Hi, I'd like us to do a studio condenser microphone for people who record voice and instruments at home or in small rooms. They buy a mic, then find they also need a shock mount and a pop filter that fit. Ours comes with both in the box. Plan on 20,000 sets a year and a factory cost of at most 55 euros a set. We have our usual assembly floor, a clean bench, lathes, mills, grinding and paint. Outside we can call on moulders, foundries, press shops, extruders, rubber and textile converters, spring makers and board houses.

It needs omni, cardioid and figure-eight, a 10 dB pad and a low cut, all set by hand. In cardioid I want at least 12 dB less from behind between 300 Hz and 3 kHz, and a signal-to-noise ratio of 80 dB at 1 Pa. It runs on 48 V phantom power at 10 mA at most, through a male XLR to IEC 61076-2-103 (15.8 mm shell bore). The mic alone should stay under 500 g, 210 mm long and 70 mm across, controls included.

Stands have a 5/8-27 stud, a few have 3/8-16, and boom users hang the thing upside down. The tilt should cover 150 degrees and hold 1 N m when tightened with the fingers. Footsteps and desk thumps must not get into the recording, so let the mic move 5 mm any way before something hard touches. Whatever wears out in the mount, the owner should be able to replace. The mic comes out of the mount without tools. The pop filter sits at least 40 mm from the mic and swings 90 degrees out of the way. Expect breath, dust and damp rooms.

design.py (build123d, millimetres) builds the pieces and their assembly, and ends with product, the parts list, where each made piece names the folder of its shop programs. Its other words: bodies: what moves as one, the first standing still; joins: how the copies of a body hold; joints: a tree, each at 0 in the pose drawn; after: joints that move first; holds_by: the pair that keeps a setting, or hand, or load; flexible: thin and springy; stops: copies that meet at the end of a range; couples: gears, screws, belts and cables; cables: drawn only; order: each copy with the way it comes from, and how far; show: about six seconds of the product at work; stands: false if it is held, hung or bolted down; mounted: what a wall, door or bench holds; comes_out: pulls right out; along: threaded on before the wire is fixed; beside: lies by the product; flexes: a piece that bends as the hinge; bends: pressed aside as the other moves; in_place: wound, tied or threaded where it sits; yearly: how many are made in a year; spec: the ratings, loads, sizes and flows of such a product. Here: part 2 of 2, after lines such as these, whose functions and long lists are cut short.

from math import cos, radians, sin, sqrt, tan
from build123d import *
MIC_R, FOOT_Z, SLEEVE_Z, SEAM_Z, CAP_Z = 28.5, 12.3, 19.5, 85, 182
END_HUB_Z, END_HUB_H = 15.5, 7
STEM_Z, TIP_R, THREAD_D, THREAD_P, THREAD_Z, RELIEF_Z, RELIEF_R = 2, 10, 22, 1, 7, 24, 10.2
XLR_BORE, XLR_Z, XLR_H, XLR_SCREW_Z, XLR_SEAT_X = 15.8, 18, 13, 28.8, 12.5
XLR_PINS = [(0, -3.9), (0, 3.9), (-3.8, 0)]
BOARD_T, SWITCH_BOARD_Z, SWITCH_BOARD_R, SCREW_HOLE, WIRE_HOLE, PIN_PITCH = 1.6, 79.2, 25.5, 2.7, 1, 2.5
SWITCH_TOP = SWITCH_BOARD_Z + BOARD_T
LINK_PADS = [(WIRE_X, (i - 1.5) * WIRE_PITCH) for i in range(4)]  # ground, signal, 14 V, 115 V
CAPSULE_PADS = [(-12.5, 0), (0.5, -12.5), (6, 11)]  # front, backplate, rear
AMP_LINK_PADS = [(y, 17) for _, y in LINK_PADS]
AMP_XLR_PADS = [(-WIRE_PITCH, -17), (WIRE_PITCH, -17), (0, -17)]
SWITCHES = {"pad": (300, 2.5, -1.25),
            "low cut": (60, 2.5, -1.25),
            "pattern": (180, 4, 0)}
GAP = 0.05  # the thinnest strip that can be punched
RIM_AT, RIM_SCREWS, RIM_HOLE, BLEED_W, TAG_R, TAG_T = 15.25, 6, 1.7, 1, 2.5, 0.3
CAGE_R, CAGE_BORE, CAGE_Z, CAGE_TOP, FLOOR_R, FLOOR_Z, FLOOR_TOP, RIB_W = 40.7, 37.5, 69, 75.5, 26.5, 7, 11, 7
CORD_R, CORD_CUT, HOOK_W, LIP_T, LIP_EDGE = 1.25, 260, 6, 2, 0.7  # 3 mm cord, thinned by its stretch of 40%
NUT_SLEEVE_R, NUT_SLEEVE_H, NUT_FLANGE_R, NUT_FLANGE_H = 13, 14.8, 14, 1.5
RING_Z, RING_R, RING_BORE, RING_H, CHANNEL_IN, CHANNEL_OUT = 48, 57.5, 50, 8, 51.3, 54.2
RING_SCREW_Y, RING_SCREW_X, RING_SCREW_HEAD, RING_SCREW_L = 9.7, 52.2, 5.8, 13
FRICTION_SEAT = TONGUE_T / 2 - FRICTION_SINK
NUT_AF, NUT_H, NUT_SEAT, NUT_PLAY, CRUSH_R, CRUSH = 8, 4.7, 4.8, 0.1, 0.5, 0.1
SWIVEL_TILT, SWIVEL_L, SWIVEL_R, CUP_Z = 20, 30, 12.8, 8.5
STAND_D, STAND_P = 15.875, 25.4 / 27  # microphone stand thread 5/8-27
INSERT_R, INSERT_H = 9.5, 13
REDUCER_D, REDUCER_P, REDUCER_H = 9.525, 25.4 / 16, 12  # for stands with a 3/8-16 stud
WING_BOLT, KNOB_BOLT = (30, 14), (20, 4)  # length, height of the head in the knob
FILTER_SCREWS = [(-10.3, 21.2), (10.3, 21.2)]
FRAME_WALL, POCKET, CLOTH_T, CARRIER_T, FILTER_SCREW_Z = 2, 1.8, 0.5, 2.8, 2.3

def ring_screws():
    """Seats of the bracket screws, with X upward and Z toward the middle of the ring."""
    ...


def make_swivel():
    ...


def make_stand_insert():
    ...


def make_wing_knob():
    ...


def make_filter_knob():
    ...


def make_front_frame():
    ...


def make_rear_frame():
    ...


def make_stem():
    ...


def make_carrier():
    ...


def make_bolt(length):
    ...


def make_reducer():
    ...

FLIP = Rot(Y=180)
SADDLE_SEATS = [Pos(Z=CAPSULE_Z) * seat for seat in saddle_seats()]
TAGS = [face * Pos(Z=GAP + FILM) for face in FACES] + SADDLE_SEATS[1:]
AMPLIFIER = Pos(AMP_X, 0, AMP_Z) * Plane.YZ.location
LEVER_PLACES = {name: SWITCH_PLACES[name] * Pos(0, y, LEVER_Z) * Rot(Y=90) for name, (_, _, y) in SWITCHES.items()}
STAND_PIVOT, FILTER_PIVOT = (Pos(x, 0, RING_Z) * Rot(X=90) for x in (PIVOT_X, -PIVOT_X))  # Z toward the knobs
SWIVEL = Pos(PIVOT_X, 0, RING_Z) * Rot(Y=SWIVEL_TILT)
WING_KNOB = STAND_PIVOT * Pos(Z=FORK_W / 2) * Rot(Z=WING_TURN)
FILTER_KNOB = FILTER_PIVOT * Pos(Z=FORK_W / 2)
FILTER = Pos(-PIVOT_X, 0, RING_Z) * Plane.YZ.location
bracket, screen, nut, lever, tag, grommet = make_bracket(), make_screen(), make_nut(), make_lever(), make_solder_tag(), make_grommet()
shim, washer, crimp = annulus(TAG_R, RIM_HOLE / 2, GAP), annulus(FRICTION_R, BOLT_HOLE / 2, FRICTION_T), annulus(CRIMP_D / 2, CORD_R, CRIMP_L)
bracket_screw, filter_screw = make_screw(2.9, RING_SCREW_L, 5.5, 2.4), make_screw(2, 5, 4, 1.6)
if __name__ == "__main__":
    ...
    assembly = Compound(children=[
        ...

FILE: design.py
        *[Pos(Z=RING_Z) * place * bracket_screw for place in ring_screws()],  # Bracket screw
        *[pivot * turn * Pos(Z=FRICTION_SEAT) * washer for pivot in (STAND_PIVOT, FILTER_PIVOT) for turn in (Rot(), FLIP)],  # Friction washer
        *[pivot * FLIP * Pos(Z=NUT_SEAT) * nut for pivot in (STAND_PIVOT, FILTER_PIVOT)],  # Hinge nut
        SWIVEL * make_swivel(),  # Swivel-1
        SWIVEL * Pos(Z=SWIVEL_L - INSERT_H) * make_stand_insert(),  # Stand insert-1
        Pos(-50, 80, 0) * make_reducer(),  # Reducer-1

        WING_KNOB * make_wing_knob(),  # Wing knob-1
        WING_KNOB * Pos(Z=WING_BOLT[1]) * make_bolt(WING_BOLT[0]),  # Wing bolt-1
        FILTER_KNOB * make_filter_knob(),  # Filter knob-1
        FILTER_KNOB * Pos(Z=KNOB_BOLT[1]) * make_bolt(KNOB_BOLT[0]),  # Filter bolt-1
        FILTER * make_stem(),  # Stem-1
        FILTER * make_carrier(),  # Carrier-1
        *[FILTER * turn * Pos(Z=POCKET - CLOTH_T) * screen for turn in (FLIP, Rot())],  # Screen
        FILTER * FLIP * make_front_frame(),  # Front frame-1
        FILTER * make_rear_frame(),  # Rear frame-1
        *[FILTER * Pos(x, y, FILTER_SCREW_Z) * filter_screw for x, y in FILTER_SCREWS],  # Filter screw
    ])


def copies(name, count, first=1):
    return [f"{name}-{i}" for i in range(first, first + count)]


def made(name, material, finish, **more):
    return {name: {"folder": name.lower().replace(" ", "_"), "material": material, "finish": finish, **more}}


def thread(male, d, pitch, start, end):
    return {"male": male, "d": d, "pitch": pitch, "from": list(start), "to": list(end)}


def put(names, way, travel):
    return {"put": [names] if isinstance(names, str) else names, "from": list(way), "travel": travel}


def spot(place, x=0, y=0, z=0):
    return [round(v, 2) for v in (place * Pos(x, y, z)).position]


def lead(colour, *points):
    return {"d": 0.9, "finish": f"{colour} plastic", "through": [["microphone", list(p), list(way)] for p, way in points]}


def capsule_groups(n, way, back):
    return [{"group": f"half {n}", "steps": [{"put": [f"Backplate-{n}"]}, put(f"Centre bush-{n}", back, 6)]},
            {"group": f"stretched film {n}", "steps": [{"put": [f"Diaphragm-{n}"]}, put(f"Clamp ring-{n}", way, 10)]}]


def capsule_side(n, way):
    return [put([f"Gap spacer-{n}", f"Centre shim-{n}"], way, 10), put(f"@stretched film {n}", way, 10),
            put(copies("Rim screw", RIM_SCREWS, 1 + (n - 1) * RIM_SCREWS), way, 12), put(f"Solder tag-{n}", way, 10), put(f"Centre screw-{n}", way, 10)]


def washer_steps(n):
    return [put(f"Friction washer-{2 * n - 1}", FRONT, 20), put(f"Friction washer-{2 * n}", BACK, 20)]


def hinge_steps(n, tongue, knob, way):
    return [put(tongue, way, 30), put(f"Hinge nut-{n}", BACK, 10), put(knob, FRONT, 25)]


ABOVE, BELOW, RIGHT, LEFT, BACK, FRONT = (0, 0, 1), (0, 0, -1), (1, 0, 0), (-1, 0, 0), (0, 1, 0), (0, -1, 0)
NYLON, BLACK, PAINT = "PA6-GF30", "#232326 plastic", "#2a2a2c paint"
STAND_RANGE, FILTER_RANGE, NUT_TURNS, KNOB_TURNS = [SWIVEL_TILT - 183.5, SWIVEL_TILT + 3.5], [-17.5, 211], 8, 7
SWITCH_NAMES = {"pad": "slide switch SPDT 125 V 0.3 A, round lever", "low cut": "slide switch SPDT 125 V 0.3 A, round lever",
                "pattern": "slide switch SPDT centre off 125 V 0.3 A, round lever"}
CORD = {"bought": f"braided elastic cord 3 mm, {CORD_CUT} long", "material": "rubber", "finish": "#2358d8 fabric", "flexible": True, "grams": 3}

product = {
    "name": "Studio condenser microphone with shock mount and pop filter",
    "yearly": 20000,
    "pieces": {
        **made("Top cap", "aluminium A380", PAINT),
        **made("Head tube", "steel DC01", PAINT),
        **made("Liner", "foam", "black foam"),  # open-cell polyurethane that passes sound
        **made("Head ring", "steel DC01", PAINT),
        **made("Sleeve", "aluminium 6061-T6", PAINT),
        **made("End ring", "aluminium A380", PAINT, threads=[thread(False, THREAD_D, THREAD_P, (0, 0, END_HUB_Z - SLEEVE_Z), (0, 0, END_HUB_Z + END_HUB_H - SLEEVE_Z))]),
        **made("Chassis", "zinc", "zinc", threads=[thread(True, THREAD_D, THREAD_P, (0, 0, THREAD_Z), (0, 0, RELIEF_Z))]),
        **made("Earth spring", "phosphor bronze", "bronze", flexible=True),
        **made("Amplifier board", "FR4", "green"),
        **made("Switch board", "FR4", "green"),
        **made("Saddle", "ABS", BLACK),
        **made("Backplate", "brass C360", "brass"),
        **made("Centre bush", "acetal (POM)", "white plastic"),
        **made("Gap spacer", "brass C260", "brass"),
        **made("Clamp ring", "brass C360", "brass"),
        **made("Cage", NYLON, BLACK),
        **made("Seat washer", "rubber NR", "black rubber"),
        **made("Locking nut", NYLON, BLACK),
        **made("Nut sleeve", "brass C360", "brass", threads=[thread(False, THREAD_D, THREAD_P, (0, 0, 0), (0, 0, NUT_SLEEVE_H))]),
        **made("Outer ring", NYLON, BLACK),
        **made("Bracket", NYLON, BLACK),
        **made("Swivel", NYLON, BLACK),
        **made("Stand insert", "brass C360", "brass", threads=[thread(False, STAND_D, STAND_P, (0, 0, 0), (0, 0, INSERT_H))]),
        **made("Wing knob", NYLON, BLACK),
        **made("Filter knob", NYLON, BLACK),
        **made("Stem", "zinc", PAINT),
        **made("Carrier", "ABS", BLACK),
        **made("Screen", "fabric", "#1a1a1a fabric"),  # open nylon knit that passes sound and slows breath
        **made("Front frame", "ABS", BLACK),
        **made("Rear frame", "ABS", BLACK),
        "Diaphragm": {"bought": "gold-sputtered polyester film 6 um, 70 mm square", "material": "PET", "finish": "gold", "grams": 0.01},
        "Centre shim": {"bought": f"polyester shim washer 1.7 x 5 x {GAP}", "material": "PET", "finish": "clear", "grams": 0.001},
        "Friction washer": {"bought": "hard fibre washer 5.3 x 12 x 1", "material": "phenolic laminate", "finish": BLACK, "grams": 0.1},
        "Reducer": {"bought": "stand thread reducer 5/8-27 to 3/8-16", "material": "brass C360", "finish": "brass", "grams": 12,
                    "threads": [thread(male, d, pitch, (0, 0, 0), (0, 0, REDUCER_H)) for male, d, pitch in ((True, STAND_D, STAND_P), (False, REDUCER_D, REDUCER_P))]},
        "XLR insert": {"bought": "XLR 3-pin male insert", "material": "PA6", "finish": "black plastic", "grams": 6,
                       "threads": [thread(False, 2.5, 0.45, (XLR_BORE / 2, 0, XLR_SCREW_Z - XLR_Z), (XLR_BORE / 2 - 4.5, 0, XLR_SCREW_Z - XLR_Z))]},
        **{f"{name.capitalize()} {part}": {"bought": bought, "material": "stainless steel 304", "finish": finish, "grams": grams}
           for name, bought in SWITCH_NAMES.items() for part, finish, grams in (("switch", "blackened steel", 0.6), ("lever", "chrome", 0.2))},
        "Grommet": {"bought": "rubber grommet 4 x 6 x 2.5", "material": "rubber", "finish": "black rubber", "grams": 0.3},
        "Solder tag": {"bought": "solder tag M1.6", "material": "brass C260", "finish": "brass", "grams": 0.03},
        "Circlip": {"bought": "circlip DIN 471 26 x 1.2", "material": "spring steel", "finish": "blackened steel", "flexible": True, "grams": 2},
        "Post washer": {"bought": "washer DIN 9021 M2.5", "material": "mild steel S235", "finish": "zinc steel", "grams": 0.3},
        "Post spacer": {"bought": "round spacer 4 x 2.7 x 6", "material": "brass C360", "finish": "brass", "grams": 0.3},
        "Upper cord": CORD,
        "Lower cord": CORD,
        "Cord crimp": {"bought": "crimp sleeve for 3 mm cord", "material": "aluminium 5052-H32", "finish": PAINT, "grams": 0.6},
        **{name: {"bought": bought} for name, bought in {
            "Head screw": "ISO7045 M2.5x14", "Post screw": "ISO7045 M2.5x14", "XLR screw": "ISO7045 M2.5x8", "Amplifier screw": "ISO7045 M2.5x8",
            "Rim screw": "ISO7045 M1.6x8", "Centre screw": "ISO7045 M1.6x3", "Saddle screw": "ISO7045 M1.6x5"}.items()},
        **{name: {"bought": bought, "finish": "blackened steel"} for name, bought in {
            "Bracket screw": f"TAPPING 2.9x{RING_SCREW_L}", "Filter screw": "ISO7045 M2x5", "Hinge nut": "ISO4032 M5",
            "Wing bolt": f"ISO4017 M5x{WING_BOLT[0]}", "Filter bolt": f"ISO4017 M5x{KNOB_BOLT[0]}"}.items()},
    },
    "bodies": {
        "swivel": ["Swivel-1", "Stand insert-1", *copies("Friction washer", 2)],
        # The cords and their crimps stretch between ring and cage, and are counted with the ring
        "ring": ["Outer ring-1", "Upper cord-1", "Lower cord-1", *copies("Cord crimp", 2), *copies("Bracket", 2), *copies("Bracket screw", 4), *copies("Hinge nut", 2)],
        "wing knob": ["Wing knob-1", "Wing bolt-1"],
        "filter knob": ["Filter knob-1", "Filter bolt-1"],
        "filter": ["Stem-1", "Carrier-1", "Front frame-1", "Rear frame-1", *copies("Screen", 2), *copies("Filter screw", 2), *copies("Friction washer", 2, 3)],
        "cage": ["Cage-1", "Seat washer-1"],
        "nut": ["Locking nut-1", "Nut sleeve-1", "Circlip-1"],
        "microphone": [*[f"{name}-1" for name in (
            "Chassis", "Top cap", "Head tube", "Liner", "Head ring", "Sleeve", "End ring", "XLR insert", "XLR screw", "Amplifier board",
            "Switch board", "Pad switch", "Low cut switch", "Pattern switch", "Earth spring", "Saddle")],
            *[copy for name, count in (("Head screw", 3), ("Amplifier screw", 4), ("Grommet", 3), ("Post spacer", 3), ("Post washer", 6), ("Post screw", 3),
                                       ("Backplate", 2), ("Centre bush", 2), ("Centre shim", 2), ("Gap spacer", 3), ("Diaphragm", 2), ("Clamp ring", 2),
                                       ("Rim screw", 2 * RIM_SCREWS), ("Solder tag", 3), ("Centre screw", 2), ("Saddle screw", 2)) for copy in copies(name, count)]],
        **{f"{name} lever": [f"{name.capitalize()} lever-1"] for name in SWITCHES},
    },

    "joins": [
        ["Head ring-1", "Head tube-1", "weld"],  # flush laser seam from below; the head screws earth the tube through it
        ["Top cap-1", "Head tube-1", "glue"],  # conductive epoxy on the masked skirt and bore
        ["Liner-1", "Head tube-1", "glue"], ["Seat washer-1", "Cage-1", "press"],
        *[[f"Centre bush-{n}", f"Backplate-{n}", "press"] for n in (1, 2)], *[[f"Diaphragm-{n}", f"Clamp ring-{n}", "glue"] for n in (1, 2)],
        *[[washer, tongue, "press"] for washer, tongue in zip(copies("Friction washer", 4), 2 * ["Swivel-1"] + 2 * ["Stem-1"])],
        ["Front frame-1", "Rear frame-1", "weld"],  # ultrasonic
        *[[f"{name.capitalize()} switch-1", "Switch board-1", "solder"] for name in SWITCHES],
        ["Locking nut-1", "Nut sleeve-1", "overmould"], ["Swivel-1", "Stand insert-1", "overmould"],
        ["Wing knob-1", "Wing bolt-1", "overmould"], ["Filter knob-1", "Filter bolt-1", "overmould"],
        *[[f"Hinge nut-{n}", f"Bracket-{n}", "press"] for n in (1, 2)], *[[screen, "Carrier-1", "glue"] for screen in copies("Screen", 2)],
        # Nothing is knotted: each loop lies in the hooks of ring and cage by its own tension
        ["Upper cord-1", "Outer ring-1", "tie"], ["Lower cord-1", "Outer ring-1", "tie"], ["Lower cord-1", "Cage-1", "tie"],
        ["Circlip-1", "Nut sleeve-1", "snap"], ["Cord crimp-1", "Upper cord-1", "crimp"], ["Cord crimp-2", "Lower cord-1", "crimp"],
    ],

    "joints": [
        {"name": "tilt", "type": "hinge", "on": "swivel", "moves": "ring", "at": spot(STAND_PIVOT), "axis": BACK, "range": STAND_RANGE,
         "after": {"wing knob": 180}, "holds_by": ["Friction washer-1", "Bracket-1"]},
        {"name": "filter tilt", "type": "hinge", "on": "ring", "moves": "filter", "at": spot(FILTER_PIVOT), "axis": FRONT, "range": FILTER_RANGE,
         "after": {"filter knob": 180}, "holds_by": ["Friction washer-3", "Bracket-2"]},
        *[{"name": name, "type": "screw", "on": "ring", "moves": name, "at": spot(pivot), "axis": FRONT, "pitch": 0.8, "range": [0, 360 * KNOB_TURNS], "comes_out": True}
          for name, pivot in (("wing knob", STAND_PIVOT), ("filter knob", FILTER_PIVOT))],
        {"name": "sway", "type": "hinge", "on": "ring", "moves": "cage", "at": [0, 0, RING_Z], "axis": BACK, "range": [-3, 3], "flexes": "Lower cord-1"},
        {"name": "locking nut", "type": "hinge", "on": "cage", "moves": "nut", "at": [0, 0, FLOOR_Z], "axis": ABOVE, "range": [-360 * NUT_TURNS, 0],
         "holds_by": ["Locking nut-1", "Cage-1"]},
        {"name": "release", "type": "slide", "on": "cage", "moves": "microphone", "at": [0, 0, FOOT_Z], "axis": ABOVE, "range": [0, NUT_TURNS * THREAD_P], "comes_out": True},
        *[{"name": name, "type": "slide", "on": "microphone", "moves": f"{name} lever", "at": spot(LEVER_PLACES[name]), "axis": spot(Rot(Z=angle), y=1),
           "range": [-stroke / 2 - y, stroke / 2 - y], "holds_by": [f"{name.capitalize()} switch-1", f"{name.capitalize()} lever-1"]}
          for name, (angle, stroke, y) in SWITCHES.items()],
    ],
    "stops": [*[{"joint": "tilt", "at": end, "between": ["Swivel-1", "Bracket-1"]} for end in STAND_RANGE],
              *[{"joint": "filter tilt", "at": end, "between": pair} for end, pair in zip(FILTER_RANGE, (["Rear frame-1", "Top cap-1"], ["Stem-1", "Bracket-2"]))]],
    "couples": [{"follows": "release", "drive": "locking nut", "ratio": -THREAD_P / 360, "between": ["Chassis-1", "Nut sleeve-1"]}],
    "bends": [["Upper cord-1", "Cage-1"], ["Lower cord-1", "Cage-1"]],
    "cables": [
        *[lead(colour, (spot(tag, y=0.1 - TAG_R, z=3), spot(Rot(*tag.orientation), z=1)), ((x, y, SWITCH_TOP + 12), BELOW), ((x, y, SWITCH_TOP), BELOW))
          for colour, tag, (x, y) in zip(("black", "white", "red"), (TAGS[0], TAGS[2], TAGS[1]), CAPSULE_PADS)],
        *[lead(colour, ((x, y, SWITCH_BOARD_Z), BELOW), (spot(AMPLIFIER, *pad), RIGHT))
          for colour, (x, y), pad in zip(("black", "white", "red", "orange"), LINK_PADS, AMP_LINK_PADS)],
        *[lead(colour, ((x, y, XLR_Z + XLR_H + 4), ABOVE), (spot(AMPLIFIER, *pad), RIGHT))
          for colour, (x, y), pad in zip(("black", "red", "yellow"), XLR_PINS, AMP_XLR_PADS)],
    ],
    "order": [
        *capsule_groups(1, LEFT, RIGHT), *capsule_groups(2, RIGHT, LEFT),
        {"group": "capsule", "steps": [
            {"put": ["@half 1"]}, put("Gap spacer-3", RIGHT, 10), put("@half 2", RIGHT, 10), *capsule_side(1, LEFT), *capsule_side(2, RIGHT)]},
        {"group": "saddle", "steps": [{"put": ["Saddle-1"]}, put(copies("Grommet", 3), BELOW, 10), put(copies("Post spacer", 3), BELOW, 10)]},
        {"group": "switches", "steps": [
            {"put": ["Switch board-1"]}, *[put([f"{name.capitalize()} switch-1", f"{name.capitalize()} lever-1"], ABOVE, 8) for name in SWITCHES]]},
        {"group": "head", "steps": [
            {"put": ["Head tube-1"]}, put("Head ring-1", BELOW, 12), put("Liner-1", ABOVE, 95), put("Top cap-1", ABOVE, 10)]},
        {"group": "microphone", "steps": [
            {"put": ["Chassis-1"]}, put("@switches", ABOVE, 15), put(copies("Post washer", 3), ABOVE, 10), put("@saddle", ABOVE, 15),
            put(copies("Post washer", 3, 4), ABOVE, 10), put(copies("Post screw", 3), ABOVE, 16), put("@capsule", ABOVE, 20),
            *[put(name, spot(Rot(*seat.orientation), z=1), 10) for name, seat in
              (("Saddle screw-1", SADDLE_SEATS[0]), ("Solder tag-3", SADDLE_SEATS[1]), ("Saddle screw-2", SADDLE_SEATS[1]))],
            put("XLR insert-1", BELOW, 36), put("Amplifier board-1", RIGHT, 25), put(copies("Amplifier screw", 4), RIGHT, 25),
            put("Earth spring-1", RIGHT, 25), put("XLR screw-1", RIGHT, 25),
            put("@head", ABOVE, 70), put(copies("Head screw", 3), BELOW, 92), put("Sleeve-1", BELOW, 85), put("End ring-1", BELOW, 22)]},
        # Locking nut, swivel and both knobs are moulded round their inserts, not pushed onto them
        {"group": "nut", "steps": [{"put": ["Nut sleeve-1"]}, put("Locking nut-1", ABOVE, 15)]},
        {"group": "cage", "steps": [{"put": ["Cage-1"]}, put("@nut", BELOW, 10), put("Circlip-1", ABOVE, 70), put("Seat washer-1", ABOVE, 70)]},
        {"group": "swivel", "steps": [{"put": ["Stand insert-1"]}, put("Swivel-1", spot(Rot(Y=SWIVEL_TILT), z=-1), 15), *washer_steps(1)]},
        {"group": "wing knob", "steps": [{"put": ["Wing bolt-1"]}, put("Wing knob-1", FRONT, 25)]},
        {"group": "filter knob", "steps": [{"put": ["Filter bolt-1"]}, put("Filter knob-1", FRONT, 15)]},
        {"group": "filter", "steps": [
            {"put": ["Front frame-1"]}, *[put(name, RIGHT, 15) for name in ("Screen-1", "Carrier-1", "Stem-1", "Screen-2", "Rear frame-1")],
            put(copies("Filter screw", 2), RIGHT, 12), *washer_steps(2)]},
        {"put": ["Outer ring-1"]}, put("Bracket-1", RIGHT, 22), put(copies("Bracket screw", 2), LEFT, 18),
        put("Bracket-2", LEFT, 22), put(copies("Bracket screw", 2, 3), RIGHT, 18), put("@cage", ABOVE, 65),
        # Each cord is crimped to a loop first and then stretched over the hooks
        {"put": ["Upper cord-1", "Lower cord-1"], "in_place": "threaded"},
        {"put": ["Cord crimp-1"], "along": "Upper cord-1"}, {"put": ["Cord crimp-2"], "along": "Lower cord-1"},
        *hinge_steps(1, "@swivel", "@wing knob", RIGHT), *hinge_steps(2, "@filter", "@filter knob", LEFT), put("@microphone", ABOVE, 80),
        put("Reducer-1", ABOVE, 15),
    ],
    "show": [
        {"move": {"pad": 2.5, "low cut": 2.5, "pattern": 2}, "seconds": 0.8},
        {"move": {"wing knob": 180, "filter knob": 180}, "seconds": 0.7},
        {"move": {"tilt": 15, "filter tilt": 30}, "seconds": 1.3},
        {"move": {"tilt": 0, "filter tilt": 0}, "seconds": 1.3},
        {"move": {"wing knob": 0, "filter knob": 0}, "seconds": 0.7},
        *[{"move": {"sway": angle}, "seconds": 0.3} for angle in (-3, 2, -1, 0)],
    ],
    "stands": False,
    "mounted": ["Stand insert-1"],
    "beside": ["Reducer-1"],
    "spec": {"volts": 48, "watts": 0.3, "mates": [["Stand insert-1", "5/8-27"], ["Reducer-1", "3/8-16"]], "loads": [{"joint": "tilt", "newton_metres": 1}]},
}
